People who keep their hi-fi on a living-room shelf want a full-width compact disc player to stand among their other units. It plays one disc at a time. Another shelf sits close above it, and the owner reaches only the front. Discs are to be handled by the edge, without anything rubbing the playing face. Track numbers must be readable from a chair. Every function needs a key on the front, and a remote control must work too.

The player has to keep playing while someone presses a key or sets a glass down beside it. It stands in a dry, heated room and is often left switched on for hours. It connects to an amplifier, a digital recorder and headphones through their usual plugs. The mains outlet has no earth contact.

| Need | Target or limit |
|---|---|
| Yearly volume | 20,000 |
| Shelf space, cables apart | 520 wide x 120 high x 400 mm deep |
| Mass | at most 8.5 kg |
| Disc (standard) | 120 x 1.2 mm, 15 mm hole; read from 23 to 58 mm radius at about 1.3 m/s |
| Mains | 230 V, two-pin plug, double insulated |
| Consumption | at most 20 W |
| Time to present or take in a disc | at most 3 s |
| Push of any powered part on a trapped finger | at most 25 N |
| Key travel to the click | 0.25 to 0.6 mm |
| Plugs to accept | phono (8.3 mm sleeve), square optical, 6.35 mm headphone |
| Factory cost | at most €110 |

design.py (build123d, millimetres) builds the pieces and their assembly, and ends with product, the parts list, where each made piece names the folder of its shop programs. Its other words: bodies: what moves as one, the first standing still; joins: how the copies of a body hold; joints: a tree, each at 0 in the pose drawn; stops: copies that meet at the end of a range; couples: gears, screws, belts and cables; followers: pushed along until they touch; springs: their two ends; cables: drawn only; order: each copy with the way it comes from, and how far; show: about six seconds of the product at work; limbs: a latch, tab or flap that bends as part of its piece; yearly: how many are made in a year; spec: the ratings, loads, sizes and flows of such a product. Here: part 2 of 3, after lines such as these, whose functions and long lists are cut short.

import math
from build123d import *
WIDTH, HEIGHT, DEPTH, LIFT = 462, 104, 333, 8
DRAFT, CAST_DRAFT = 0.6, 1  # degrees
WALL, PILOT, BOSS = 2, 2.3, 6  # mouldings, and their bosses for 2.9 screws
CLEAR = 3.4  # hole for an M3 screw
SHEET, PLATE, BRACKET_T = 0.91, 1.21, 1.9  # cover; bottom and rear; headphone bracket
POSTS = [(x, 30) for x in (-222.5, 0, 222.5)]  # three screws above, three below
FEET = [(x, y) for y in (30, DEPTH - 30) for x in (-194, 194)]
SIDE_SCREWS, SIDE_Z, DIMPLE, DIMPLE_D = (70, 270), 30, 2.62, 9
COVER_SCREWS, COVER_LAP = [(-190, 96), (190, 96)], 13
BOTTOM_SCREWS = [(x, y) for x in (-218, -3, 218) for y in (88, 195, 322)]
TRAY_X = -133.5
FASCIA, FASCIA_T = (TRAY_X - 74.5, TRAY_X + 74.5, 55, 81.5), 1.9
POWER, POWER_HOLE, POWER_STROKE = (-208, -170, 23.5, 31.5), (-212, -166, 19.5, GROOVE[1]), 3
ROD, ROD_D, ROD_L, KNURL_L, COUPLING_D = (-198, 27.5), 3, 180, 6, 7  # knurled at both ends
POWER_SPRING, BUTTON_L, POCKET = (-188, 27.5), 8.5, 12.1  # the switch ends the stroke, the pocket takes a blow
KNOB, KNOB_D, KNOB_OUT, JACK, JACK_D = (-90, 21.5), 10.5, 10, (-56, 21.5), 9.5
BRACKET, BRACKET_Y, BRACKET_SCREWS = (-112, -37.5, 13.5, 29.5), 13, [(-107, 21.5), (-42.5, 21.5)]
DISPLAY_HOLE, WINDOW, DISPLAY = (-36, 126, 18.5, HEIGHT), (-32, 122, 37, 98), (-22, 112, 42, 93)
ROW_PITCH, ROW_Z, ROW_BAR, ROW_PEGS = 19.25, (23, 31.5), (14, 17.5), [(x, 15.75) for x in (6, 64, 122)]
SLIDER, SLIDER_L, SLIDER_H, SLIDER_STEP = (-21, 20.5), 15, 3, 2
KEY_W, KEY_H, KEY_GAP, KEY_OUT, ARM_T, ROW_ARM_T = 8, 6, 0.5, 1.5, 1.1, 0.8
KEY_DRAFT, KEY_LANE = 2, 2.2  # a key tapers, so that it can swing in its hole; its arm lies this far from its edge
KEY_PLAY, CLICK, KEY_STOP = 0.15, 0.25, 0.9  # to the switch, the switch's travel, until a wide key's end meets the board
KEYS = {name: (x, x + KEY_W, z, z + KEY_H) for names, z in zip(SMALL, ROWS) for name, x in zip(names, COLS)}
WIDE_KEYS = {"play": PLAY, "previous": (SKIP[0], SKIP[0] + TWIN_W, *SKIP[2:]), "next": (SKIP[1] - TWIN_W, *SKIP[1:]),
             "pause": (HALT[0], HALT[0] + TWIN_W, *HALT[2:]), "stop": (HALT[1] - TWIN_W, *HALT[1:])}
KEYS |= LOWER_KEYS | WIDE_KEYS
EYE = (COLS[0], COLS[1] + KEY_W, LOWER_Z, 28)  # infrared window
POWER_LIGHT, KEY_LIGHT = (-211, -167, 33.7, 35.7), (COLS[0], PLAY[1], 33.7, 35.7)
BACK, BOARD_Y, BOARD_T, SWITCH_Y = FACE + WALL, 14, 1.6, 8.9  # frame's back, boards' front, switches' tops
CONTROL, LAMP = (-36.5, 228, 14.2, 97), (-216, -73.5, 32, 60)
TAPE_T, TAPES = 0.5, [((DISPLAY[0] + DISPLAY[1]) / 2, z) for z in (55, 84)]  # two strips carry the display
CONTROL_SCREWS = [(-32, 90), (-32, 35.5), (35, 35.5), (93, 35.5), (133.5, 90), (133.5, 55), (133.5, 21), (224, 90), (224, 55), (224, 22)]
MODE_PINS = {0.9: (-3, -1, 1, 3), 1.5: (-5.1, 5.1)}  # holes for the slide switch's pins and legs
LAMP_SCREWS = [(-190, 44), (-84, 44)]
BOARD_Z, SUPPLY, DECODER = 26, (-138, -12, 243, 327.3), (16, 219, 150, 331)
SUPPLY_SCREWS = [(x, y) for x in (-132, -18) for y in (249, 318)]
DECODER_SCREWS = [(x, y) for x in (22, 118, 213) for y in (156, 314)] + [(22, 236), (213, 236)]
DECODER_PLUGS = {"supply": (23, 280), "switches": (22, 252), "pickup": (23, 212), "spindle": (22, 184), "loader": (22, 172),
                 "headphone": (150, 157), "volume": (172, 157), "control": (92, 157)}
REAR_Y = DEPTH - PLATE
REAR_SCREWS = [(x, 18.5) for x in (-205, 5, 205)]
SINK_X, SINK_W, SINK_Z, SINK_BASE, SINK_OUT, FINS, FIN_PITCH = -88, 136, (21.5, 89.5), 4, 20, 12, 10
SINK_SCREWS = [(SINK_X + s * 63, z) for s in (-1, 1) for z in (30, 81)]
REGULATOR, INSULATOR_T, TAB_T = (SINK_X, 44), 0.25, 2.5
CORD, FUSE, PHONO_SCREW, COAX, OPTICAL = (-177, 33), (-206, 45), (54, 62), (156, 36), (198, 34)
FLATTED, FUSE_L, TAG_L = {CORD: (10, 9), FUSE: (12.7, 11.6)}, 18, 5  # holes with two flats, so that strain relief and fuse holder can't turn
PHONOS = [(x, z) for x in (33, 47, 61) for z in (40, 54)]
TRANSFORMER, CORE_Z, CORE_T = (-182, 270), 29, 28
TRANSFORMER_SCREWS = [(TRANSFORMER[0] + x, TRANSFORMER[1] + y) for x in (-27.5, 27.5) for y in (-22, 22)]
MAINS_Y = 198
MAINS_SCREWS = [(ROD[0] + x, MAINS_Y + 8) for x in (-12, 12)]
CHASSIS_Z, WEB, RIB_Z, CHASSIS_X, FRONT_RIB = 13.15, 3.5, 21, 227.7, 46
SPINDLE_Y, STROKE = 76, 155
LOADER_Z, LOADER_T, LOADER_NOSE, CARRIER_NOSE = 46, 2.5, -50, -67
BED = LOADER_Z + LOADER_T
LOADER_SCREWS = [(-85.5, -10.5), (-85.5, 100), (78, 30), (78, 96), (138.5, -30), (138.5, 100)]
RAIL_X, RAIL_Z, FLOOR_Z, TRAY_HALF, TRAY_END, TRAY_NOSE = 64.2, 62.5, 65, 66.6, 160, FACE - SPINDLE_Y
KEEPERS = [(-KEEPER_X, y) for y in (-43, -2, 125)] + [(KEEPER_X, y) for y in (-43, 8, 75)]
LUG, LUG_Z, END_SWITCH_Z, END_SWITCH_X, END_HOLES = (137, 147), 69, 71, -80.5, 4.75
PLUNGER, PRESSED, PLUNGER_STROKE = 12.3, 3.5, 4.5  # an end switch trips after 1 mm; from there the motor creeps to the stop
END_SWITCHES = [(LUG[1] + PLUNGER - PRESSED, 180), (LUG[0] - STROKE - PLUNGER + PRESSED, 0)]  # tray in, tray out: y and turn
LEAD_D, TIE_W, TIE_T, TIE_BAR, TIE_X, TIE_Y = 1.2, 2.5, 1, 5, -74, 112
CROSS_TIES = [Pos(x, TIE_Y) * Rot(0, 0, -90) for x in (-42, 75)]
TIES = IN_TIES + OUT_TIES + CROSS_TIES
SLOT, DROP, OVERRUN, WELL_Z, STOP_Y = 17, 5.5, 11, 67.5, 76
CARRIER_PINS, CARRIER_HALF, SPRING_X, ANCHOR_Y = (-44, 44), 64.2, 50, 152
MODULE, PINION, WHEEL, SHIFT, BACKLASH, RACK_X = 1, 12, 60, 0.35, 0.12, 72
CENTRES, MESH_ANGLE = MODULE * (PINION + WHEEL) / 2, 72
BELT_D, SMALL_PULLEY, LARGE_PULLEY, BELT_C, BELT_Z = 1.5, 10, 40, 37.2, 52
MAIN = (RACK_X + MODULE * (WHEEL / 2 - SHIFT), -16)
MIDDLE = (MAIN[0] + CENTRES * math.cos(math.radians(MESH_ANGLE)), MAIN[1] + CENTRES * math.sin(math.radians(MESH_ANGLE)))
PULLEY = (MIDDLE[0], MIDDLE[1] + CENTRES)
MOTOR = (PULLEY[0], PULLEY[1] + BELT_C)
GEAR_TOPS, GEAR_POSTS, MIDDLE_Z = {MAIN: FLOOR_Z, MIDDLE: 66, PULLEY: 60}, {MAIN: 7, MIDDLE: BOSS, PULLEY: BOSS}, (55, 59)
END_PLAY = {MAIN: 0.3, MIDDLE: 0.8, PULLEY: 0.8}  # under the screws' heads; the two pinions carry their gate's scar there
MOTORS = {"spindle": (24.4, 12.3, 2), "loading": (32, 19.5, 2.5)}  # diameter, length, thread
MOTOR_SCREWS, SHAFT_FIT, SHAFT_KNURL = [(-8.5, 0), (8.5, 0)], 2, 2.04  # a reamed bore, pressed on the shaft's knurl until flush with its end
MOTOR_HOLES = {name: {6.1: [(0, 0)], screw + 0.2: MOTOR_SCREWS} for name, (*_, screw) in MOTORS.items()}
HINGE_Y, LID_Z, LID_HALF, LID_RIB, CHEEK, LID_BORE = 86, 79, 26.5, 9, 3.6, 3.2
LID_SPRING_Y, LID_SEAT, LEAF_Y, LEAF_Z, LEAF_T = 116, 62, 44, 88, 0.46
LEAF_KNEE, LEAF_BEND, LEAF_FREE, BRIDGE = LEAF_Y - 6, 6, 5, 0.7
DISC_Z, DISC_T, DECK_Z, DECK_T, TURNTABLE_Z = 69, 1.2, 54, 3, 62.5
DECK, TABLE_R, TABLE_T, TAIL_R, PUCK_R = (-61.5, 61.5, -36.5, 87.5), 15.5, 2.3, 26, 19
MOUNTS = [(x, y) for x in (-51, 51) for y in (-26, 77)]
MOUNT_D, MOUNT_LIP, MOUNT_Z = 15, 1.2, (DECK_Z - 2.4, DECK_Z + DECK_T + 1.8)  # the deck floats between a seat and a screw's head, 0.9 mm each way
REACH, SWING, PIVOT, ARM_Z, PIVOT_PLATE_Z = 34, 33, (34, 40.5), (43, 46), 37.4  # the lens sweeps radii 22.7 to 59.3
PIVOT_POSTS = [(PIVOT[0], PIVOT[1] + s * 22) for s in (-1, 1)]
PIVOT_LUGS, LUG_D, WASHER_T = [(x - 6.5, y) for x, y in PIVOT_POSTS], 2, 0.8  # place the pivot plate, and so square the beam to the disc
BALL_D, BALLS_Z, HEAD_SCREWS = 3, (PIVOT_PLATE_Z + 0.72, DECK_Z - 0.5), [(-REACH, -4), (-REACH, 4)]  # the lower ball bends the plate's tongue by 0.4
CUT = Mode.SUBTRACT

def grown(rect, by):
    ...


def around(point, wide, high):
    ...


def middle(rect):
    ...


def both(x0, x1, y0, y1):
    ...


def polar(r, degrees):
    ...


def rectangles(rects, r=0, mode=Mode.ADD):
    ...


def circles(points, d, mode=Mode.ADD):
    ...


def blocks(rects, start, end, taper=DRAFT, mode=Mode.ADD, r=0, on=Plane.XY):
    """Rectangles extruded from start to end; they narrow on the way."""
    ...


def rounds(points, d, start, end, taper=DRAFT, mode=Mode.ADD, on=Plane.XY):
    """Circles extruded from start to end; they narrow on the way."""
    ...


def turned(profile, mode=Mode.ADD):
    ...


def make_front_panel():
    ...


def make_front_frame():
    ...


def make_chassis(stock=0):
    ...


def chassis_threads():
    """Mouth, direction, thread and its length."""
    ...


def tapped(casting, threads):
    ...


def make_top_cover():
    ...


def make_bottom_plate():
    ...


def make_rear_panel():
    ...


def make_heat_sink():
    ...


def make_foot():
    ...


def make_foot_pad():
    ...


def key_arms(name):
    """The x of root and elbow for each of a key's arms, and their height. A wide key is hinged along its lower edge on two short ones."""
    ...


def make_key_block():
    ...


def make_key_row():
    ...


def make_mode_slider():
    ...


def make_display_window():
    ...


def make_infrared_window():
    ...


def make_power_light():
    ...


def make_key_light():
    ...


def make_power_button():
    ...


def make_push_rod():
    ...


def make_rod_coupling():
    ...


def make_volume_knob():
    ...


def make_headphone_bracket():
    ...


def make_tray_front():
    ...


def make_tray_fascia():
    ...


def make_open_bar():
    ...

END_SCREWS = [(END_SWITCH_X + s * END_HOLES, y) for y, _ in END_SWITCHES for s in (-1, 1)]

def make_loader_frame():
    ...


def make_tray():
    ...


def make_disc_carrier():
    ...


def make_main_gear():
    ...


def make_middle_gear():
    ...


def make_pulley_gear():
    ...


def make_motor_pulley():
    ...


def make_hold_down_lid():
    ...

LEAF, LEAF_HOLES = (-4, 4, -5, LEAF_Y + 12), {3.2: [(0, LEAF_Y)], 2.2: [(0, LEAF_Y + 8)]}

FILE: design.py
def make_hold_down_leaf():
    """As it sits; free, it is bent LEAF_FREE further, which gives 1.8 N."""
    run, drop = polar(LEAF_KNEE - LEAF[2], LEAF_BEND)
    with BuildPart() as leaf:
        with BuildSketch(Plane.YZ):
            with BuildLine():
                FilletPolyline((LEAF[3], LEAF_T / 2), (LEAF_KNEE, LEAF_T / 2), (LEAF_KNEE - run, LEAF_T / 2 - drop), radius=4.5 * LEAF_T)
            trace(line_width=LEAF_T)
        extrude(amount=LEAF[1], both=True)
        for d, points in LEAF_HOLES.items():
            rounds(points, d, 0, LEAF_T, 0, CUT)
    return leaf.part


PUCK_FLANGE = LID_Z + 2 - DISC_Z - DISC_T

def make_hold_down_puck():
    flange, tip = PUCK_FLANGE, LEAF_Z - LEAF_KNEE * math.tan(math.radians(LEAF_BEND)) - DISC_Z - DISC_T
    with BuildPart() as puck:
        turned([(0, tip), (0.6, tip), (3.5, tip - 1), (5.7, 4.2), (7.4, 3.6), (8.8, 1.6), (13.9, 1.6), (14.1, flange + 1.5), (PUCK_R, flange + 1.5), (PUCK_R, flange),
                (TABLE_R + 0.2, flange), (TABLE_R, 0), (7.45, 0), (6.05, 2.1), (4.3, 2.6), (2.2, tip - 2.2), (0, tip - 2)])  # the turntable's cone centres it
    return puck.part


# ---- Deck

SPIGOT, HUB_R, TABLE_LOW = 14.96, 3, TURNTABLE_Z - DISC_Z  # the spigot centres the disc's 15 mm hole
TABLE_FACE = [(6.1, 3), (SPIGOT / 2, 0.6), (SPIGOT / 2, -0.3), (TABLE_R - 2, 0), (TABLE_R, 0)]  # a cone of 60 degrees; the disc is gripped between 27 and 31 mm


def make_turntable():
    with BuildPart() as table:
        turned([(SHAFT_FIT / 2, 3), *TABLE_FACE, (TABLE_R, -TABLE_T), (HUB_R, -TABLE_T), (HUB_R, TABLE_LOW), (SHAFT_FIT / 2, TABLE_LOW)])
    return table.part


def sector(inner, outer, half, at=(0, 0), turn=0, mode=Mode.ADD):
    with BuildSketch() as fan:
        Circle(outer)
        Polygon((0, 0), *(polar(2 * outer, turn + k * half / 2) for k in range(-2, 3)), align=None, mode=Mode.INTERSECT)
        Circle(inner, mode=CUT)
    add(Pos(at) * fan.sketch, mode=mode)


def make_deck_plate():
    with BuildPart() as deck:
        with BuildSketch(Plane.XY.offset(DECK_Z)) as plan:
            rectangles([DECK], 10)
            rectangles([(-40.5, 40.5, 72.5, 110)], 5, CUT)
        extrude(amount=DECK_T, taper=CAST_DRAFT)
        with BuildSketch(Plane.XY.offset(DECK_Z)):
            sector(REACH - 8.3, REACH + 8.3, SWING, PIVOT, 180)
            circles([(PIVOT[0] + x, PIVOT[1] + y) for x, y in (polar(REACH, 180 + s * SWING) for s in (-1, 1))], 16.6)
            circles(MOUNTS, MOUNT_D)  # the grommets snap in from the side
            rectangles([around((1.2 * x, y), 20, MOUNT_D - 1.2) for x, y in MOUNTS])
        extrude(amount=DECK_T, mode=CUT)
        rounds(PIVOT_POSTS, 7.2, DECK_Z, PIVOT_PLATE_Z, CAST_DRAFT)
        blocks([(x - 2, PIVOT[0], y - 1.8, y + 1.8) for x, y in PIVOT_LUGS], DECK_Z, PIVOT_PLATE_Z, CAST_DRAFT)
        rounds(PIVOT_LUGS, LUG_D, PIVOT_PLATE_Z, PIVOT_PLATE_Z - 0.8, CAST_DRAFT)
        blocks([(-58, -55, -12, 64), (-58, -20, -13, -10)], DECK_Z, DECK_Z - 3, 3)
        fillet(deck.edges(Select.LAST).group_by(Axis.Z)[-1], 0.8)
    return deck.part


def make_deck():
    with BuildPart() as deck:
        add(tapped(make_deck_plate(), [((*p, PIVOT_PLATE_Z), (0, 0, 1), 3, 7) for p in PIVOT_POSTS]))
        for d, points in MOTOR_HOLES["spindle"].items():
            rounds(points, d, DECK_Z, DECK_Z + DECK_T, 0, CUT)
        rounds([PIVOT], 1, DECK_Z, DECK_Z + DECK_T, 0, CUT)
        with Locations((*PIVOT, DECK_Z)):  # seat of the upper ball
            Cone(SEAT, 0, SEAT, align=(Align.CENTER, Align.CENTER, Align.MIN), mode=CUT)
    return deck.part


def make_grommet():
    """A hub on the post and a ring in the deck, joined by a diaphragm: 3 N/mm in rubber of 50 Shore A, so the deck floats at 40 Hz."""
    r, hub, ring, mid = MOUNT_D / 2, BOSS / 2 + 1.1, MOUNT_D / 2 - 1.2, DECK_T / 2
    with BuildPart() as grommet:
        with BuildSketch(Plane.XZ):
            rectangles([(BOSS / 2, hub, MOUNT_Z[0] - DECK_Z, MOUNT_Z[1] - DECK_Z + 0.3), (hub, ring, mid - 0.5, mid + 0.5),
                        (ring, r + 1.5, -MOUNT_LIP, DECK_T + MOUNT_LIP)])
            rectangles([(r, r + 2, 0, DECK_T)], mode=CUT)
        revolve(axis=Axis.Z)
    return grommet.part


SEAT = BALL_D / math.sqrt(2) - 0.5
TAIL = 90 - SWING - math.degrees(math.asin(3.46 / 22))  # the tail's edges meet the two posts


def make_swing_arm():
    low, top = ARM_Z
    with BuildPart() as arm:
        with BuildSketch(Plane.XY.offset(low)):
            sector(1, TAIL_R, TAIL)
            rectangles([(-REACH, 0, -4, 4)])
            Circle(6)
            circles([(-REACH, 0)], 14)
            circles(HEAD_SCREWS, 2.2, CUT)
        extrude(amount=top - low)
        for start, end, way in ((low, BALLS_Z[0] + 0.5, 1), (top, BALLS_Z[1] - 0.5, -1)):
            rounds([(0, 0)], 5.2, start, end)
            turned([(0, end), (SEAT, end), (0, end + way * SEAT)], CUT)
    return arm.part


PIVOT_PLATE, PIVOT_PLATE_T, PIVOT_STOP = (-10, 7, -27, 27), 0.3, (-5, 5, -26.5, 26.5)
LUG_HOLE, LUG_SLOT = ((x - PIVOT[0], y - PIVOT[1]) for x, y in PIVOT_LUGS)
PIVOT_HOLES = {2: [(0, 0)], CLEAR: [(0, y - PIVOT[1]) for _, y in PIVOT_POSTS], LUG_D + 0.05: [LUG_HOLE]}
PIVOT_SLOT = [(s * x, y) for s in (1, -1) for x, y in ((4, -4.5), (4, 10), (2.5, 10), (2.5, -3))[::s]]  # round a tongue that presses the ball with about 1 N


def make_pivot_plate():
    with BuildPart() as plate:
        with BuildSketch():
            rectangles([PIVOT_PLATE], 4)
            with BuildSketch(mode=CUT) as slot:
                Polygon(*PIVOT_SLOT, align=None)
                fillet(slot.vertices(), 0.5)
            for d, points in PIVOT_HOLES.items():
                circles(points, d, CUT)
            with Locations(LUG_SLOT):
                SlotCenterToCenter(0.6, LUG_D + 0.05, rotation=90, mode=CUT)
        extrude(amount=PIVOT_PLATE_T)
    return plate.part


def make_pivot_stop():
    """Two washers set it 0.3 mm under the lower ball, so that a knock can't unseat the arm."""
    with BuildPart() as stop:
        with BuildSketch():
            rectangles([PIVOT_STOP], 4)
            circles(PIVOT_HOLES[CLEAR], CLEAR, CUT)
        extrude(amount=PLATE)
    return stop.part


# ---- Springs and boards

SPRINGS = {"power": (4.4, 0.4, POCKET), "carrier": (4, 0.35, ANCHOR_Y - STOP_Y), "lid": (8, 0.7, LID_Z - 1 - LID_SEAT)}  # outside, wire, fitted length


def make_spring(name):
    outer, wire, length = SPRINGS[name]
    with BuildPart() as spring:
        turned([(outer / 2 - wire, 0), (outer / 2, 0), (outer / 2, length), (outer / 2 - wire, length)])
    return spring.part


def make_board(outline, screws):
    with BuildPart() as board:
        blocks([outline], 0, BOARD_T, 0)
        rounds(screws, 3.2, 0, BOARD_T, 0, CUT)
    return board.part


def make_control_board():
    with BuildPart() as board:
        add(make_board(CONTROL, CONTROL_SCREWS))
        for d, xs in MODE_PINS.items():
            rounds([(SLIDER[0] + x, SLIDER[1]) for x in xs], d, 0, BOARD_T, 0, CUT)
    return board.part


# ---- Bought parts

def make_screw(d, length, head, high, point=0.36, flange=0):
    with BuildPart() as screw:
        collar = [(flange / 2, 0), (flange / 2, 0.8), (head / 2, 0.8)] if flange else [(head / 2, 0)]
        turned([(0, -length), (max(d / 2 - point, 0.3), -length), (d / 2, point - length), (d / 2, 0), *collar, (head / 2, 0.5 * high), (0.43 * head, 0.82 * high),
                (0.29 * head, high), (0, high)])
        blocks([around((0, 0), d, d / 4), around((0, 0), d / 4, d)], high, high / 2, 0, CUT)
    return screw.part


def make_countersunk_screw(length):
    with BuildPart() as screw:
        turned([(0, -length), (1.5, -length), (1.5, -1.86), (3.36, 0), (0, 0)])
        with BuildSketch():
            RegularPolygon(1, 6, major_radius=False)
        extrude(amount=-1.2, mode=CUT)
    return screw.part


def make_pin(d, length):
    with BuildPart() as pin:
        rounds([(0, 0)], d, 0, length, 0)
        chamfer(pin.edges().filter_by(GeomType.CIRCLE), d / 10)
    return pin.part

def make_motor(name):
    d, length, screw = MOTORS[name]
    with BuildPart() as motor:
        turned([(0, -length - 1.2), (3, -length - 1.2), (3, -length), (d / 2 - 0.5, -length), (d / 2 - 0.5, 2.5 - length), (d / 2, 2.5 - length), (d / 2, -0.6),
                (d / 2 - 0.6, 0), (3, 0), (3, 1.2), (1.02, 1.2), (1.02, -2.2), (0, -2.2)])
        blocks(both(7.8, 8.2, -1.2, 1.2), -length, -length - 2.5, 0)
        rounds(MOTOR_SCREWS, screw, 0, -3, 0, CUT)
    return motor.part


def make_motor_shaft(length, knurl):
    with BuildPart() as shaft:
        turned([(0, -2.1), (1, -2.1), (1, length - 0.2), (0.8, length), (0, length)])
        rounds([(0, 0)], SHAFT_KNURL, knurl, knurl + 2, 0)  # its plain end keeps the wheel square
    return shaft.part


def make_belt():
    r1, r2 = SMALL_PULLEY / 2, LARGE_PULLEY / 2
    a = math.asin((r1 - r2) / BELT_C)
    top1, top2 = (r1 * math.sin(a), r1 * math.cos(a)), (BELT_C + r2 * math.sin(a), r2 * math.cos(a))
    with BuildPart() as belt:
        with BuildLine() as path:
            Line(top1, top2)
            ThreePointArc(top2, (BELT_C + r2, 0), (top2[0], -top2[1]))
            Line((top2[0], -top2[1]), (top1[0], -top1[1]))
            ThreePointArc((top1[0], -top1[1]), (-r1, 0), top1)
        with BuildSketch(Plane(origin=(*top1, 0), z_dir=(math.cos(a), -math.sin(a), 0))):
            Circle(BELT_D / 2)
        sweep(path=path.wire())
    return belt.part


def make_end_switch():
    with BuildPart() as case:
        blocks([(-9.9, 9.9, -2.9, 7.3)], 0, 6.4, 0)
        blocks([around((x, -6.1), 0.5, 6.4) for x in (-8, 0.8, 8)], 1.6, 4.8, 0)
        rounds([(-END_HOLES, 0), (END_HOLES, 0)], 2.35, 0, 6.4, 0, CUT)
        rounds([(-2.5, 3.2)], 2.1, PLUNGER_STROKE - 5.8, -7.3, 0, CUT, Plane.XZ)
    return case.part


def make_end_plunger():
    with BuildPart() as plunger:
        rounds([(-2.5, 3.2)], 2, -5.8, -PLUNGER, 0, on=Plane.XZ)
    return plunger.part


def make_washer():
    with BuildPart() as washer:
        turned([(1.6, 0), (4.5, 0), (4.5, WASHER_T), (1.6, WASHER_T)])
    return washer.part


def make_sleeve():
    with BuildPart() as sleeve:
        rounds([(0, 0)], 4.4, 0, 2 * TAG_L, 0)
        blocks([around((0, 0), 3, 0.6)], 0, TAG_L, 0, CUT)
        rounds([(0, 0)], 3.1, TAG_L - 1, 2 * TAG_L, 0, CUT)
    return sleeve.part


def make_cable_tie():
    """Drawn tight round a bar of the loader frame and the leads under it, its tail cut off."""
    loop = (-TIE_BAR / 2, TIE_BAR / 2, -LEAD_D, LOADER_T)
    with BuildPart() as tie:
        blocks([grown(loop, TIE_T)], -TIE_W / 2, TIE_W / 2, 0, r=TIE_T, on=Plane.XZ)
        blocks([loop], -TIE_W / 2, TIE_W / 2, 0, CUT, on=Plane.XZ)
        blocks([around((-(TIE_BAR + TIE_T) / 2, 0), 5, 4.7)], -LEAD_D, -LEAD_D - 3.6, 0, r=1)
    return tie.part


def make_tape():
    with BuildPart() as tape:
        blocks([around((0, 0), 120, 10)], 0, TAPE_T, 0)
    return tape.part


def make_laser_head():
    lens = DISC_Z - 2 - ARM_Z[1]
    with BuildPart() as head:
        turned([(0, 0), (7, 0), (7, 15), (4, 15.5), (4, lens), (2.5, lens), (2.5, lens - 0.8), (1.3, lens - 0.3), (0, lens - 0.2)])
        rounds([(0, y) for _, y in HEAD_SCREWS], 2, 0, 6, 0, CUT)
    return head.part


def make_radial_coil():
    with BuildPart() as coil:
        with BuildSketch():
            sector(8, 25.5, TAIL - 4)
            sector(12, 22, TAIL - 22, mode=CUT)
        extrude(amount=3)
    return coil.part


def make_radial_magnet():
    with BuildPart() as magnet:
        with BuildSketch():
            sector(11, 24, 2 * SWING + 4)
        extrude(amount=-4.2)
    return magnet.part


def make_disc():
    with BuildPart() as disc:
        turned([(7.5, 0), (60, 0), (60, DISC_T), (7.5, DISC_T)])
    return disc.part


def make_transformer():
    with BuildPart() as transformer:
        blocks([around((0, 0), 66, 55)], 0, CORE_T, 0)
        blocks([around((0, 0), 42, 44)], -12, CORE_T + 12, 0, r=5)
        blocks([around((x, y), 3, 0.6) for x in (-10, 10) for y in (-16, 16)], CORE_T + 12, CORE_T + 12 + TAG_L, 0)
        rounds([(x - TRANSFORMER[0], y - TRANSFORMER[1]) for x, y in TRANSFORMER_SCREWS], 4.5, 0, CORE_T, 0, CUT)
    return transformer.part


def make_mains_switch():
    with BuildPart() as switch:
        blocks([(-7, 7, 0, 24)], 0, 13, 0)
        blocks([(-16, 16, 4, 12)], 0, 1.5, 0)
        blocks(both(3, 3.6, 24, 24 + TAG_L), 5, 8, 0)
        rounds([(x - ROD[0], y - MAINS_Y) for x, y in MAINS_SCREWS], CLEAR, 0, 1.5, 0, CUT)
        blocks([around((0, ROD[1] - RIB_Z), 3.4, 3.4)], 0, -4, 0, CUT, on=Plane.XZ)
        blocks([around((0, ROD[1] - RIB_Z), 6, 6)], -4, -8 - POWER_STROKE, 0, CUT, on=Plane.XZ)
    return switch.part


def make_mains_plunger():
    with BuildPart() as plunger:
        blocks([around((0, 0), 3.3, 3.3)], MAINS_Y - ROD_L - 2, -4, 0, on=Plane.XZ)
        blocks([around((0, 0), 5.9, 5.9)], -4, -8, 0, on=Plane.XZ)
    return plunger.part


def make_clip():
    with BuildPart() as clip:
        turned([(3.45, 0), (4.05, 0), (4.05, 4), (3.45, 4)])
        blocks(both(2, 2.6, 3, 7), 1, 3, 0)
    return clip.part


def make_fuse_holder():
    with BuildPart() as holder:
        turned([(0, -FUSE_L), (5.4, -FUSE_L), (5.4, -10), (6.25, -10), (6.25, 0), (7.8, 0), (7.8, 3), (6, 3), (6, 11), (0, 11)])
        blocks([around((0, s * (FLATTED[FUSE][1] / 2 + 0.9)), 10, 2) for s in (-1, 1)], -10, 0, 0, CUT)
        blocks([around((0, y), 3, 0.6) for y in (-3, 3)], -FUSE_L, -FUSE_L - TAG_L, 0)
    return holder.part


def make_nut(flats, bore, high):
    with BuildPart() as nut:
        with BuildSketch():
            RegularPolygon(flats / 2, 6, major_radius=False)
            Circle(bore / 2, mode=CUT)
        extrude(amount=high)
    return nut.part


def make_strain_relief():
    with BuildPart() as bush:
        turned([(0, -8.4), (4.1, -8.4), (5.5, -PLATE - 0.1), (4.9, -PLATE - 0.1), (4.9, 0), (0, 0)])
        blocks([around((0, 0), 12, 8.8)], -9, 0, 0, Mode.INTERSECT)
        blocks([around((0, 0), 13, 11.4)], 0, 5.6, 0, r=4)
        blocks([around((0, 0), 5.4, 3.4)], -9, 6, 0, CUT, 1.6)
    return bush.part


def make_mains_plug():
    with BuildPart() as plug:
        with BuildSketch():
            Polygon((-17.65, 0), (-13, -6.85), (13, -6.85), (17.65, 0), (13, 6.85), (-13, 6.85), align=None)
        extrude(amount=19)
        blocks([around((0, 0), 24, 13)], 19, 34, 6, r=4)
        blocks([around((0, 0), 9, 7)], 34, 52, 0, r=3)
        rounds([(-9.3, 0), (9.3, 0)], 4, 0, -19, 0)
    return plug.part


def make_regulator():
    hole = REGULATOR[1] - BOARD_Z - BOARD_T
    with BuildPart() as regulator:
        blocks([(-5, 5, -TAB_T, 0)], hole - 12.6, hole + 3.3, 0)
        blocks([(-5, 5, -4.7, 0)], hole - 12.6, hole - 3.4, 0)
        blocks([around((k * 2.54, -2.7), 0.8, 0.5) for k in (-1.5, -0.5, 0.5, 1.5)], 0, hole - 12.6, 0)
        rounds([(0, hole)], 3.2, 0, TAB_T, 0, CUT, Plane.XZ)
    return regulator.part


def make_insulating_pad():
    with BuildPart() as pad:
        blocks([(-6.5, 6.5, -4.5, 14.5)], 0, INSULATOR_T, 0)
        rounds([(0, 0)], 3.1, 0, INSULATOR_T, 0, CUT)
    return pad.part


def make_phono_sockets(points, screws=()):
    """On the decoder board, against the rear panel; 8.3 mm phono sleeves."""
    xs, top = [x for x, _ in points], max(z for _, z in [*points, *screws]) + 5.5
    with BuildPart() as block:
        blocks([(min(xs) - 6.5, max(xs) + 6.5, BOARD_Z + BOARD_T, top)], 0, 11, 0, on=Plane.XZ)
        rounds(points, 8.3, 0, -9, 0, on=Plane.XZ)
        rounds(points, 3.3, -9, 5, 0, CUT, Plane.XZ)
        if screws:
            rounds(screws, PILOT, 0, 9, 0, CUT, Plane.XZ)
    return block.part


def make_optical_socket():
    with BuildPart() as socket:
        blocks([(-5, 5, BOARD_Z + BOARD_T - OPTICAL[1], 5)], 0, 12, 0, on=Plane.XZ)
        blocks([(-5, 5, -5, 5)], 0, -2, 0, on=Plane.XZ)
        blocks([(-3, 3, -3, 3)], -2, 6, 0, CUT, on=Plane.XZ)  # for a square optical plug
    return socket.part


JACK_TAGS = [(-5, 4), (5, 4), (0, -4)]


def make_jack():
    with BuildPart() as jack:
        blocks([around((0, 0), 19, 15)], 0, -23, 0, r=1)
        blocks([around(p, 2, 0.5) for p in JACK_TAGS], -23, -28, 0)
        rounds([(0, 0)], JACK_D, 0, BRACKET_Y, 0)
        rounds([(0, 0)], 6.45, BRACKET_Y, BRACKET_Y - 31, 0, CUT)  # for a 6.35 mm plug
        chamfer(jack.edges().group_by(Axis.Z)[-1], 0.4)
    return jack.part


def make_potentiometer():
    with BuildPart() as pot:
        blocks([(-7, 8.3, -6.5, 6.5)], 0, -11, 0, r=2)
        blocks([around((x, 8.5), 1.5, 4) for x in (-4, 0, 4)], -6, -6.5, 0)
        blocks([around((x, 8.5), 1.5, 4) for x in (-4, 0, 4)], -9.5, -10, 0)
        blocks([around((7.8, 0), 0.9, 2.2)], 0, 1.5, 0)
        rounds([(0, 0)], 7, 0, 7, 0)
        rounds([(0, 0)], 6.1, 7, -1.5, 0, CUT)
    return pot.part


def make_potentiometer_shaft():
    with BuildPart() as shaft:
        rounds([(0, 0)], 6, -1.4, 20, 0)
        blocks([(-0.5, 0.5, -4, 4)], 12, 20, 0, CUT)
    return shaft.part


def make_slide_switch():
    with BuildPart() as switch:
        blocks([around((0, 0), 10.2, 4)], 0, 4.5, 0)
        blocks([around((0, 0), 10.6, 4.4)], 0.8, 4.5, 0)
        blocks([around((0, 0), 2.2 + 2 * SLIDER_STEP, 1.7)], 3.5, 4.5, 0, CUT)
        blocks([around((x, 0), 0.6, 0.4) for x in MODE_PINS[0.9]], 0.8, -3.2, 0)
        blocks([around((x, 0), 0.3, 1.1) for x in MODE_PINS[1.5]], 1, -3, 0)
    return switch.part


def make_slide_lever():
    with BuildPart() as lever:
        blocks([around((-SLIDER_STEP, 0), 2, 1.5)], 3.55, 8.5, 0)
    return lever.part


def make_display():
    digits = [(x, z, 1) for x in (29.5, 37) for z in (83.5, 70)] + [(x, z, 0.75) for x in (44, 50) for z in (82.5, 69)]
    bars = [(0, 4, 3.6, 0.7), (0, 0, 3.6, 0.7), (0, -4, 3.6, 0.7), *((x, z, 0.7, 3.1) for x in (-2.3, 2.3) for z in (-2, 2))]
    with BuildPart() as display:
        blocks([DISPLAY], 0, 7, 0)
        blocks([around((middle(DISPLAY)[0], DISPLAY[2] + 3), 15, 2.5)], 0, -TAPE_T, 0)  # its row of pins
        with BuildSketch(Plane.XY.offset(7)):  # the anodes of the digits and the track calendar
            rectangles([around((x + dx * f, z + dz * f), w * f, h * f) for x, z, f in digits for dx, dz, w, h in bars])
            rectangles([around((56 + 8.6 * k, 71.8), 0.4, 31.6) for k in range(6)] + [around((77.5, 56.2 + 7.8 * k), 43.4, 0.4) for k in range(5)])
            rectangles([around(p, 13, 3) for p in ((-8, 73), (-2, 55.5), (37, 49.5))])
        extrude(amount=0.3)
    return display.part


# ---- Places

FRONT = Plane.XZ.location  # z toward the user
REAR = Pos(0, DEPTH, 0) * Rot(-90, 0, 0)  # z out of the rear panel
LOADER = Pos(TRAY_X, SPINDLE_Y, 0)
DOWN = Rot(180, 0, 0)
KNOB_TURN = Rot(0, 0, -45)
PLUG = Pos(-60, DEPTH + 45, 6.85) * Rot(0, -90, 0) * Rot(0, 0, 90)


def front(point, depth):
    return FRONT * Pos(*point, -depth)


def rear(point, out=0):
    return REAR * Pos(point[0], -point[1], out)


def loader(point, z=0):
    return LOADER * Pos(*point, z)


def end_switch(k):
    return loader((END_SWITCH_X, END_SWITCHES[k][0]), END_SWITCH_Z) * Rot(0, 0, END_SWITCHES[k][1])


TAB = rear(REGULATOR, -PLATE - SINK_BASE - INSULATOR_T - TAB_T) * DOWN  # the face of the regulator's tab
STOP_Z = PIVOT_PLATE_Z - PIVOT_PLATE_T - WASHER_T - PLATE
MAINS_TAGS = [*(rear(FUSE, -FUSE_L) * Pos(0, y) * DOWN for y in (3, -3)),  # at their roots: fuse holder, switch, transformer
              *(Pos(ROD[0] + x, MAINS_Y + 24, ROD[1]) * Rot(-90, 0, 90) for x in (-3.3, 3.3)),
              *(Pos(TRANSFORMER[0] - 10, TRANSFORMER[1] + y, CORE_Z + CORE_T + 12) for y in (-16, 16))]

if __name__ == "__main__":
    m3x5, m3x6, m3x8, m3x12 = (make_screw(3, length, 5.6, 2.4) for length in (5, 6, 8, 12))
    m2x5, m2x8 = (make_screw(2, length, 4, 1.6, 0.24) for length in (5, 8))
    m2_5x5, m4x35 = make_screw(2.5, 5, 5, 2.1, 0.3), make_screw(4, 35, 8, 3.1, 0.48)
    tapping, short_tapping, small_tapping = make_screw(2.9, 8, 5.5, 2.4, 1.5), make_screw(2.9, 6.5, 5.5, 2.4, 1.5), make_screw(2.2, 13, 4.2, 1.8, 1.2)
    keeper, deck_screw = (make_screw(2.9, 8, 5.5, 2.4, 1.5, head) for head in (12, MOUNT_D))
    countersunk, washer, sleeve, tape = make_countersunk_screw(10), make_washer(), make_sleeve(), make_tape()
    foot, foot_pad, grommet, ball = make_foot(), make_foot_pad(), make_grommet(), Sphere(BALL_D / 2)
    carrier_pin, lid_pin, carrier_spring = make_pin(2, 10), make_pin(3, 12), make_spring("carrier")
    switch, plunger, tie = make_end_switch(), make_end_plunger(), make_cable_tie()
    assembly = Compound(children=[
        tapped(make_chassis(), chassis_threads()),  # Chassis-1
        Pos(0, 0, LIFT) * make_bottom_plate(),  # Bottom plate-1
        make_top_cover(),  # Top cover-1
        Pos(0, DEPTH, 0) * make_rear_panel(),  # Rear panel-1
        Pos(SINK_X, REAR_Y, SINK_Z[0]) * make_heat_sink(),  # Heat sink-1
        *[Pos(p) * foot for p in FEET],  # Foot
        *[Pos(p) * foot_pad for p in FEET],  # Foot pad
        make_front_panel(),  # Front panel-1
        FRONT * make_front_frame(),  # Front frame-1
        FRONT * make_key_block(),  # Key block-1
        FRONT * make_key_row(),  # Key row-1
        front(SLIDER, 0) * make_mode_slider(),  # Mode slider-1
        front(middle(WINDOW), 0) * make_display_window(),  # Display window-1
        front(middle(EYE), 0) * make_infrared_window(),  # Infrared window-1
        Pos(middle(POWER_LIGHT)[0], 0, POWER_LIGHT[2]) * make_power_light(),  # Power light guide-1
        Pos(middle(KEY_LIGHT)[0], 0, KEY_LIGHT[2]) * make_key_light(),  # Key light guide-1
        FRONT * make_power_button(),  # Power button-1
        front(POWER_SPRING, POCKET) * make_spring("power"),  # Power spring-1
        front(ROD, ROD_L) * make_push_rod(),  # Push rod-1
        front(ROD, ROD_L + 1) * make_rod_coupling(),  # Rod coupling-1
        front(ROD, ROD_L + 7.5) * make_clip(),  # Coupling clip-1
        front(KNOB, 0) * KNOB_TURN * make_volume_knob(),  # Volume knob-1
        front((0, 0), BRACKET_Y) * make_headphone_bracket(),  # Headphone bracket-1
        FRONT * make_tray_front(),  # Tray front-1
        front((0, 0), FASCIA_T) * make_tray_fascia(),  # Tray fascia-1
        FRONT * make_open_bar(),  # Open bar-1
        LOADER * make_loader_frame(),  # Loader frame-1
        LOADER * make_tray(),  # Tray-1
        LOADER * make_disc_carrier(),  # Disc carrier-1
        *[loader((s * TRAY_HALF, y), WELL_Z) * Rot(0, -s * 90, 0) * carrier_pin for s in (-1, 1) for y in CARRIER_PINS],  # Carrier pin
        *[loader((s * SPRING_X, ANCHOR_Y), WELL_Z) * Rot(90, 0, 0) * carrier_spring for s in (-1, 1)],  # Carrier spring
        loader(MAIN) * make_main_gear(),  # Main gear-1
        loader(MIDDLE) * Rot(0, 0, MESH_ANGLE + 180 / PINION) * make_middle_gear(),  # Middle gear-1
        loader(PULLEY) * make_pulley_gear(),  # Pulley gear-1
        loader(MOTOR) * make_motor_pulley(),  # Motor pulley-1
        loader(MOTOR, BELT_Z) * Rot(0, 0, -90) * make_belt(),  # Belt-1
        loader(MOTOR, LOADER_Z) * make_motor("loading"),  # Loading motor-1
        loader(MOTOR, LOADER_Z) * make_motor_shaft(8, 4),  # Loading motor shaft-1
        *[end_switch(k) * switch for k in (0, 1)],  # End switch
        *[end_switch(k) * Pos(0, y, 0) * plunger for k, y in ((0, -PRESSED), (1, 0))],  # End switch plunger
        *[loader((0, 0), LOADER_Z) * place * tie for place in TIES],  # Cable tie
        LOADER * make_hold_down_lid(),  # Hold-down lid-1
        loader((0, 0), LEAF_Z) * make_hold_down_leaf(),  # Hold-down leaf-1
        loader((0, 0), DISC_Z + DISC_T) * make_hold_down_puck(),  # Hold-down puck-1
        *[loader((s * (LID_HALF + 4), HINGE_Y), LID_Z) * Rot(0, -s * 90, 0) * lid_pin for s in (-1, 1)],  # Lid pin
        loader((0, LID_SPRING_Y), LID_SEAT) * make_spring("lid"),  # Lid spring-1
        LOADER * make_deck(),  # Deck plate-1
        *[loader(p, DECK_Z) * grommet for p in MOUNTS],  # Deck grommet
        loader((0, 0), DECK_Z) * make_motor("spindle"),  # Spindle motor-1
        loader((0, 0), DECK_Z) * make_motor_shaft(18, 8.5),  # Spindle motor shaft-1
        loader((0, 0), DISC_Z) * make_turntable(),  # Turntable-1
        loader((0, 0), DISC_Z) * make_disc(),  # Disc-1
        loader(PIVOT) * make_swing_arm(),  # Swing arm-1
        *[loader(PIVOT, z) * ball for z in BALLS_Z],  # Pivot ball
        loader(PIVOT, PIVOT_PLATE_Z - PIVOT_PLATE_T) * make_pivot_plate(),  # Pivot plate-1

        *[loader(p, STOP_Z + PLATE) * washer for p in PIVOT_POSTS],  # Pivot washer
        loader(PIVOT, STOP_Z) * make_pivot_stop(),  # Pivot stop-1
        loader((PIVOT[0] - REACH, PIVOT[1]), ARM_Z[1]) * make_laser_head(),  # Laser head-1
        loader(PIVOT, ARM_Z[1]) * make_radial_coil(),  # Radial coil-1
        loader(PIVOT, DECK_Z) * make_radial_magnet(),  # Radial magnet-1
        front((0, 0), BOARD_Y + BOARD_T) * make_control_board(),  # Control board-1
        front((0, 0), BOARD_Y + BOARD_T) * make_board(LAMP, LAMP_SCREWS),  # Lamp board-1
        Pos(0, 0, BOARD_Z) * make_board(SUPPLY, SUPPLY_SCREWS),  # Supply board-1
        Pos(0, 0, BOARD_Z) * make_board(DECODER, DECODER_SCREWS),  # Decoder board-1
        front((0, 0), BOARD_Y - TAPE_T) * make_display(),  # Display-1
        *[front(p, BOARD_Y) * tape for p in TAPES],  # Display tape
        front(SLIDER, BOARD_Y) * make_slide_switch(),  # Mode switch-1
        front(SLIDER, BOARD_Y) * Pos(SLIDER_STEP, 0) * make_slide_lever(),  # Mode switch lever-1
        front(KNOB, BRACKET_Y) * make_potentiometer(),  # Potentiometer-1
        front(KNOB, BRACKET_Y) * KNOB_TURN * make_potentiometer_shaft(),  # Potentiometer shaft-1
        front(KNOB, BRACKET_Y - BRACKET_T) * make_nut(10, 7, 2),  # Potentiometer nut-1
        front(JACK, BRACKET_Y) * make_jack(),  # Headphone socket-1
        front(JACK, BRACKET_Y - BRACKET_T) * make_nut(12.7, JACK_D, 2),  # Headphone socket nut-1
        Pos(*TRANSFORMER, CORE_Z) * make_transformer(),  # Transformer-1
        Pos(ROD[0], MAINS_Y, RIB_Z) * make_mains_switch(),  # Mains switch-1
        Pos(ROD[0], MAINS_Y, ROD[1]) * make_mains_plunger(),  # Mains switch plunger-1
        rear(FUSE) * make_fuse_holder(),  # Fuse holder-1
        rear(FUSE, -PLATE - 3) * make_nut(16, 12.5, 3),  # Fuse holder nut-1
        *[place * sleeve for place in MAINS_TAGS],  # Tag sleeve
        rear(CORD) * make_strain_relief(),  # Strain relief-1
        PLUG * make_mains_plug(),  # Mains plug-1
        Pos(REGULATOR[0], REAR_Y - SINK_BASE - INSULATOR_T, BOARD_Z + BOARD_T) * make_regulator(),  # Regulator-1
        rear(REGULATOR, -PLATE - SINK_BASE - INSULATOR_T) * make_insulating_pad(),  # Insulating pad-1
        Pos(0, REAR_Y, 0) * make_phono_sockets(PHONOS, [PHONO_SCREW]),  # Phono socket block-1
        Pos(0, REAR_Y, 0) * make_phono_sockets([COAX]),  # Digital socket-1
        Pos(OPTICAL[0], REAR_Y, OPTICAL[1]) * make_optical_socket(),  # Optical socket-1
        *[Pos(*p, HEIGHT - 1) * countersunk for p in POSTS],  # Top screw
        *[Pos(*p, LIFT) * DOWN * m3x12 for p in POSTS],  # Panel screw
        *[Pos(*p, LIFT - WALL) * DOWN * m3x12 for p in FEET],  # Foot screw
        *[Pos(*p, LIFT) * DOWN * m3x8 for p in BOTTOM_SCREWS],  # Bottom screw
        *[Pos(s * (WIDTH / 2 - DIMPLE), y, SIDE_Z) * Rot(0, s * 90, 0) * m3x6 for s in (-1, 1) for y in SIDE_SCREWS],  # Side screw
        *[rear(p, SHEET) * short_tapping for p in COVER_SCREWS],  # Cover screw
        *[rear(p) * m3x6 for p in REAR_SCREWS],  # Rear screw
        *[rear(p) * m3x5 for p in SINK_SCREWS],  # Sink screw
        TAB * m3x6,  # Regulator screw-1
        rear(PHONO_SCREW) * tapping,  # Socket screw-1
        *[Pos(*p, BOARD_Z + BOARD_T) * m3x8 for p in SUPPLY_SCREWS + DECODER_SCREWS],  # Board screw
        *[Pos(*p, CORE_Z + CORE_T) * m4x35 for p in TRANSFORMER_SCREWS],  # Transformer screw
        *[Pos(*p, RIB_Z + 1.5) * m3x8 for p in MAINS_SCREWS],  # Mains switch screw
        *[front(p, BOARD_Y + BOARD_T) * DOWN * tapping for p in CONTROL_SCREWS + LAMP_SCREWS],  # Front board screw
        *[front(p, BRACKET_Y) * DOWN * tapping for p in BRACKET_SCREWS],  # Bracket screw
        *[loader(p, BED) * m3x8 for p in LOADER_SCREWS],  # Loader screw
        *[loader(p, FLOOR_Z + 0.3) * keeper for p in KEEPERS],  # Keeper screw
        *[loader(p, z + END_PLAY[p]) * keeper for p, z in GEAR_TOPS.items()],  # Gear screw
        *[loader(p, MOUNT_Z[1]) * deck_screw for p in MOUNTS],  # Deck screw
        *[loader(p, END_SWITCH_Z + 6.4) * small_tapping for p in END_SCREWS],  # End switch screw
        loader((0, LEAF_Y), LEAF_Z + LEAF_T) * short_tapping,  # Leaf screw-1
        *[loader(MOTOR, BED) * Pos(p) * m2_5x5 for p in MOTOR_SCREWS],  # Loading motor screw
        *[loader(p, DECK_Z + DECK_T) * m2x5 for p in MOTOR_SCREWS],  # Spindle motor screw
        *[loader(PIVOT, ARM_Z[0]) * Pos(p) * DOWN * m2x8 for p in HEAD_SCREWS],  # Head screw
        *[loader(p, STOP_Z) * DOWN * m3x8 for p in PIVOT_POSTS],  # Pivot screw
    ])


def made(name, material, finish, **more):
    return {name: {"folder": name.lower().replace(" ", "_").replace("-", "_"), "material": material, "finish": finish, **more}}


def bought(names, what, material=None, finish=None, grams=None, **more):
    given = {"material": material, "finish": finish, "grams": grams, **more}
    return {name: {"bought": what, **{k: v for k, v in given.items() if v}} for name in names.split(", ")}


def thread(d, pitch, start, end, male=False):
    return {"male": male, "d": d, "pitch": pitch, "from": start, "to": end}


def copies(name, last, first=1):
    return [f"{name}-{k}" for k in range(first, last + 1)]


def at(place, x=0, y=0, z=0):
    return list((place * Pos(x, y, z)).position)


def put(names, way=None, travel=30, **more):
    names = [n if n[0] == "@" or n[-1].isdigit() else n + "-1" for n in (names.split(", ") if isinstance(names, str) else names)]
    return {"put": names, **({"from": way, "travel": travel} if way else {}), **more}


def group(name, *steps):
    return {"group": name, "steps": list(steps)}


def hinge(name, on, place, axis=(0, 0, 1), **more):
    return {"name": name, "type": "hinge", "on": on, "moves": name, "at": at(place), "axis": axis, **more}


def slide(name, on, place, axis, span, **more):
    return {**hinge(name, on, place, axis, **more), "type": "slide", "range": span}


def press_angle(lever, travel=KEY_PLAY + CLICK):
    return round(math.degrees(travel / lever), 2)


def key_limb(name):
    if name in WIDE_KEYS:
        return hinged_limb(name, WIDE_KEYS[name], "Key block-1", WIDE_KEYS[name][2] - KEY_LANE, ARM_T, 0.9)
    (_, _, z0, z1), ([(root, elbow)], z) = KEYS[name], key_arms(name)
    way = math.copysign(1, elbow - root)
    xs = sorted((root + way * 0.2, elbow + way * 0.2))
    return {"name": name + " key", "of": "Key block-1", "box": [[xs[0], min(z0, z - 0.7) - 0.2, -BOARD_Y], [xs[1], max(z1, z + 0.7) + 0.2, 2]],
            "at": [root, BACK + ARM_T / 2, z], "axis": [0, 0, way], "range": [0, press_angle(abs(middle(KEYS[name])[0] - root))]}


def hinged_limb(name, key, piece="Key row-1", root=ROW_BAR[1], thick=ROW_ARM_T, above=0.2):
    x0, x1, z0, z1 = key
    return {"name": name + " key", "of": piece, "box": [[x0 - 0.2, root + above, -BOARD_Y], [x1 + 0.2, z1 + 0.2, 2]],
            "at": [(x0 + x1) / 2, BACK + thick / 2, root], "axis": [-1, 0, 0], "range": [0, press_angle((z0 + z1) / 2 - root)]}


def cable(d, colour, *points):
    """Through points on the cabinet, or (body, point)."""
    ends = [p if isinstance(p[0], str) else ("cabinet", p) for p in points]
    ways = [(Vector(*ends[min(k + 1, len(ends) - 1)][1]) - Vector(*ends[max(k - 1, 0)][1])).normalized() for k in range(len(ends))]
    return {"d": d, "finish": colour + " plastic", "through": [[body, list(p), list(way)] for (body, p), way in zip(ends, ways)]}


def leads(tags, via, plug, pitch=2, along=1):
    """One wire from each of a part's tags, side by side to a row of pins."""
    out = []
    for k, (tag, colour) in enumerate(zip(tags, ("red", "black", "white", "grey", "violet", "orange"))):
        shift = (k - (len(tags) - 1) / 2) * pitch
        pin = [v + shift * (axis == along) for axis, v in enumerate(plug)]
        out.append(cable(LEAD_D, colour, tag, *([x, y, z + 1.4 * k] for x, y, z in via), [pin[0], pin[1], pin[2] + 14], pin))
    return out


def switch_lead(k, edge, ties, turn):
    """One of four: from its tag down round the loader frame's edge, through the ties, and with half a twist to its pin."""
    (tag, colour), side, lane = ((-8, "red"), (0.8, "black"))[k % 2], (k % 2 - 0.5) * LEAD_D, (k - 1.5) * LEAD_D
    (x, y), under = DECODER_PLUGS["switches"], LOADER_Z - LEAD_D / 2
    pin = on_board((x, y + 2 * k - 3))

    def through(places, across):
        return [at(LOADER * place, across, along, under) for place in places for along in (-5, 0, 5)]

    down = [at(LOADER * edge, *p) for p in ((2 * side, -2.5, RAIL_Z), (side, -2.5, LOADER_Z), (side, 2, under - 1))]
    return cable(LEAD_D, colour, at(end_switch(k // 2), tag, -9.3, 3.2), *down, *through(ties, side), at(LOADER * turn, side, 0, under),
                 *through(CROSS_TIES, lane), *((*p, 43 + 1.4 * k) for p in ((-36, 198), (8, 244))), (*pin[:2], pin[2] + 14), pin)


def on_board(point):
    return (*point, BOARD_Z + BOARD_T)


def behind(point, by=0):
    return at(front(point, BOARD_Y + BOARD_T + by))


def motor_tags(name, point, z):
    return [at(loader(point, z), x, 0, -MOTORS[name][1] - 2.5) for x in (-8, 8)]


def sleeved(k):
    """From a mains tag out through its sleeve."""
    return [at(MAINS_TAGS[k], z=TAG_L + out) for out in (0, 3, 6)]


UP, UNDER, FORE, AFT, LEFT, RIGHT = (0, 0, 1), (0, 0, -1), (0, -1, 0), (0, 1, 0), (-1, 0, 0), (1, 0, 0)
BLACK, ANODISED, PAINT, WHITE = "black plastic", "black anodised", "black paint", "white plastic"
RACK_RATIO, GEAR_RATIO, RISE = math.pi * MODULE * WHEEL / 360, PINION / WHEEL, math.hypot(OVERRUN, DROP)
MOTOR_RUN = STROKE / RACK_RATIO / GEAR_RATIO ** 2 * LARGE_PULLEY / SMALL_PULLEY
MOTOR_THREADS = {name: [thread(MOTORS[name][2], pitch, [x, y, 0], [x, y, -3]) for x, y in MOTOR_SCREWS] for name, pitch in (("spindle", 0.4), ("loading", 0.45))}
FORMING = [thread(2.9, -1.3, [0, 0, 0], [0, 0, -8], True)]
SPINDLE_MOTOR = "small brushed DC spindle motor 300, 6 V, 5000 rpm, knurled shaft 2 x 18"
LOADING_MOTOR = "brushed DC tray motor 32 x 19.5, 12 V, 5600 rpm, stalls at 11 N mm and 0.7 A, knurled shaft 2 x 8"
MICROSWITCH = "long-stroke end switch 20 x 10 x 6.4, trips after 1 mm of its 4.5, 0.1 A, 0.3 N, solder tags"
MODE_SWITCH = "slide switch SP3T, 3 positions, 10.6 x 4.4, 2 mm travel, lever 4"
POT, SOCKET = "twin rotary potentiometer 12 mm, 10k log, splined split shaft 20, M7", "headphone jack socket 6.35 mm, stereo, neck 13 long"
MAINS_SWITCH, FUSE_HOLDER = "push-push mains switch 250 V 4 A, 3 mm stroke", "short panel fuse holder with two flats, with fuse 5 x 20, T250 mA 250 V"

product = {
    "name": "Compact disc player",
    "yearly": 20000,
    "pieces": {
        **made("Chassis", "aluminium A380", "aluminium"), **made("Deck plate", "aluminium A380", "aluminium"),
        **made("Top cover", "steel DC01", PAINT), **made("Rear panel", "steel DC01", PAINT),
        **made("Bottom plate", "galvanised steel DX51D", "zinc steel"), **made("Headphone bracket", "galvanised steel DX51D", "zinc steel"),
        **made("Front panel", "aluminium 6063-T6", ANODISED), **made("Heat sink", "aluminium 6063-T6", ANODISED),
        **made("Tray fascia", "aluminium 5052-H32", ANODISED), **made("Foot pad", "rubber", "black rubber"),
        **{k: v for name in ("Foot", "Front frame", "Key block", "Key row", "Mode slider", "Power button", "Volume knob", "Tray front", "Open bar",
                             "Loader frame", "Tray", "Disc carrier", "Hold-down lid") for k, v in made(name, "ABS", BLACK).items()},
        **made("Display window", "acrylic", "#101010 clear"), **made("Infrared window", "acrylic", "#0a0404 plastic"),
        **made("Power light guide", "acrylic", WHITE), **made("Key light guide", "acrylic", WHITE),
        **made("Push rod", "stainless steel 304", "steel"), **made("Rod coupling", "PA6 V0", WHITE),
        **made("Main gear", "acetal (POM)", WHITE), **made("Middle gear", "PA6", WHITE), **made("Pulley gear", "acetal (POM)", WHITE),
        **made("Motor pulley", "brass C360", "brass"), **made("Hold-down puck", "acetal (POM)", BLACK), **made("Turntable", "aluminium 6061-T6", "aluminium"),
        **made("Swing arm", "PPS-GF40", "dark grey plastic"), **made("Deck grommet", "rubber", "black rubber"),
        **made("Pivot stop", "galvanised steel DX51D", "zinc steel"),
        **made("Hold-down leaf", "stainless spring steel 301", "steel", flexible=True), **made("Pivot plate", "stainless spring steel 301", "steel", flexible=True),
        **made("Power spring", "spring steel", "steel"), **made("Carrier spring", "spring steel", "steel"), **made("Lid spring", "spring steel", "steel"),
        **made("Control board", "FR4", "green"), **made("Lamp board", "FR4", "green"), **made("Supply board", "FR4", "green"), **made("Decoder board", "FR4", "green"),
        **bought("Disc", "compact disc 120 x 1.2", "PC", "chrome", 16, prop=True),
        **bought("Belt", "round drive belt 1.5 mm, endless, 150 long", "polyurethane", "black rubber", 0.32, flexible=True),
        **bought("Pivot washer", "large washer ISO7093 M3, 9 x 0.8", "steel", "zinc steel", 0.35),
        **bought("Tag sleeve", "heat-shrink sleeve 4.8 mm, 10 long, 600 V", "rubber", "black rubber", 0.1),
        **bought("Cable tie", "cable tie 2.5 x 100, nylon, 80 N", "pa66", WHITE, 0.3, flexible=True),
        **bought("Display tape", "double-sided foam tape 10 x 0.5, 120 long", "foam", BLACK, 0.3),
        **bought("Loading motor", LOADING_MOTOR, "steel", "zinc steel", 45, threads=MOTOR_THREADS["loading"]), **bought("Loading motor shaft", LOADING_MOTOR, "steel", "steel", 0.3),
        **bought("Spindle motor", SPINDLE_MOTOR, "steel", "zinc steel", 21.6, threads=MOTOR_THREADS["spindle"]), **bought("Spindle motor shaft", SPINDLE_MOTOR, "steel", "steel", 0.4),
        **bought("End switch", MICROSWITCH, "pbt", BLACK, 1.6), **bought("End switch plunger", MICROSWITCH, "pbt", "red plastic", 0.02),
        **bought("Laser head", "optical pickup head, 780 nm 0.3 mW laser, focus coil, lens and photodiodes", "pbt", BLACK, 4,
                 threads=[thread(2, 0.4, [0, y, 0], [0, y, 6]) for _, y in HEAD_SCREWS]),
        **bought("Radial coil", "self-bonded flat voice coil, 20 ohm", "copper", "copper", 7),
        **bought("Radial magnet", "two-pole sector magnet on a steel yoke", "steel", "nickel", 17),
        **bought("Display", "vacuum fluorescent display 134 x 51 with driver, 5 V 1 W", "glass", "#06090c plastic", 70),
        **bought("Mode switch", MODE_SWITCH, "zinc steel", "zinc steel", 0.5), **bought("Mode switch lever", MODE_SWITCH, "pom", BLACK, 0.04),
        **bought("Potentiometer", POT, "zinc steel", "zinc steel", 6, threads=[thread(7, 0.75, [0, 0, 1], [0, 0, 7], True)]),
        **bought("Potentiometer shaft", POT, "aluminium", "aluminium", 1.6),
        **bought("Potentiometer nut", "panel nut M7 x 0.75", "brass", "nickel", 0.8, threads=[thread(7, 0.75, [0, 0, 0], [0, 0, 2])]),
        **bought("Headphone socket", SOCKET, "pa6", "nickel", 8, inside=BLACK, threads=[thread(JACK_D, 0.794, [0, 0, 0], [0, 0, BRACKET_Y], True)]),
        **bought("Headphone socket nut", "panel nut 3/8-32", "brass", "nickel", 1.2, threads=[thread(JACK_D, 0.794, [0, 0, 0], [0, 0, 2])]),
        **bought("Transformer", "mains transformer EI66, 230 V to 12 V, 30 VA, double insulated, with thermal fuse", "steel", "grey paint", 850),
        **bought("Mains switch", MAINS_SWITCH, "pbt", BLACK, 9), **bought("Mains switch plunger", MAINS_SWITCH, "pbt", WHITE, 0.5),
        **bought("Coupling clip", "spring band clip 7 mm, 4 wide", "spring steel", "zinc steel", 0.5),
        **bought("Fuse holder", FUSE_HOLDER, "bakelite", BLACK, 7, threads=[thread(12.5, 1, [0, 0, -10], [0, 0, 0], True)]),
        **bought("Fuse holder nut", "panel nut 12.5 x 1", "pa6", BLACK, 0.5, threads=[thread(12.5, 1, [0, 0, 0], [0, 0, 3])]),
        **bought("Strain relief", "strain relief bushing, hole 10 x 9, flat cord 5.4 x 3.4", "pa6", BLACK, 1),
        **bought("Mains plug", "two-pin mains plug 2.5 A, CEE 7/16, moulded on 1.5 m of flat cord 2 x 0.5 mm2", "pvc", BLACK, 55),
        **bought("Regulator", "low-dropout voltage regulator 12 V 3 A, insulated TO-220F, 4 leads", "epoxy", BLACK, 2),
        **bought("Insulating pad", "self-adhesive thermal pad for TO-220, 13 x 19 x 0.25", "silicone", "grey rubber", 0.1),
        **bought("Phono socket block", "six-way phono socket block for boards", "ABS", "nickel", 18),
        **bought("Digital socket", "phono socket for boards, 75 ohm", "ABS", "nickel", 4),
        **bought("Optical socket", "square optical transmitter socket for boards, 5 V", "pbt", BLACK, 2),
        **bought("Carrier pin", "pin for plastics 2 x 10, knurled for half its length", "steel", "steel", 0.25),
        **bought("Lid pin", "pin for plastics 3 x 12, knurled for half its length", "steel", "steel", 0.65),
        **bought("Pivot ball", "BALL 3"),
        **bought("Top screw", "ISO10642 M3x10"), **bought("Panel screw, Foot screw", "ISO7045 M3x12"),

        **bought("Bottom screw, Board screw, Mains switch screw, Loader screw", "ISO7045 M3x8"), **bought("Side screw", "ISO7045 M3x6", finish="blackened steel"),
        **bought("Rear screw, Regulator screw", "ISO7045 M3x6"), **bought("Sink screw", "ISO7045 M3x5"), **bought("Transformer screw", "ISO7045 M4x35"),
        # the transformer's screws and these four kinds go in with locking varnish
        **bought("Loading motor screw", "ISO7045 M2.5x5"), **bought("Spindle motor screw", "ISO7045 M2x5"),
        **bought("Head screw", "ISO7045 M2x8"), **bought("Pivot screw", "ISO7045 M3x8"),
        **bought("Socket screw, Front board screw, Bracket screw", "TAPPING 2.9x8"), **bought("Cover screw, Leaf screw", "TAPPING 2.9x6.5"),
        **bought("End switch screw", "TAPPING 2.2x13"),
        **bought("Keeper screw, Gear screw", "washer-head screw for plastics 2.9 x 8, head 12", "steel", "zinc steel", 1.2, threads=FORMING),
        **bought("Deck screw", "washer-head screw for plastics 2.9 x 8, head 15", "steel", "zinc steel", 1.6, threads=FORMING),
    },
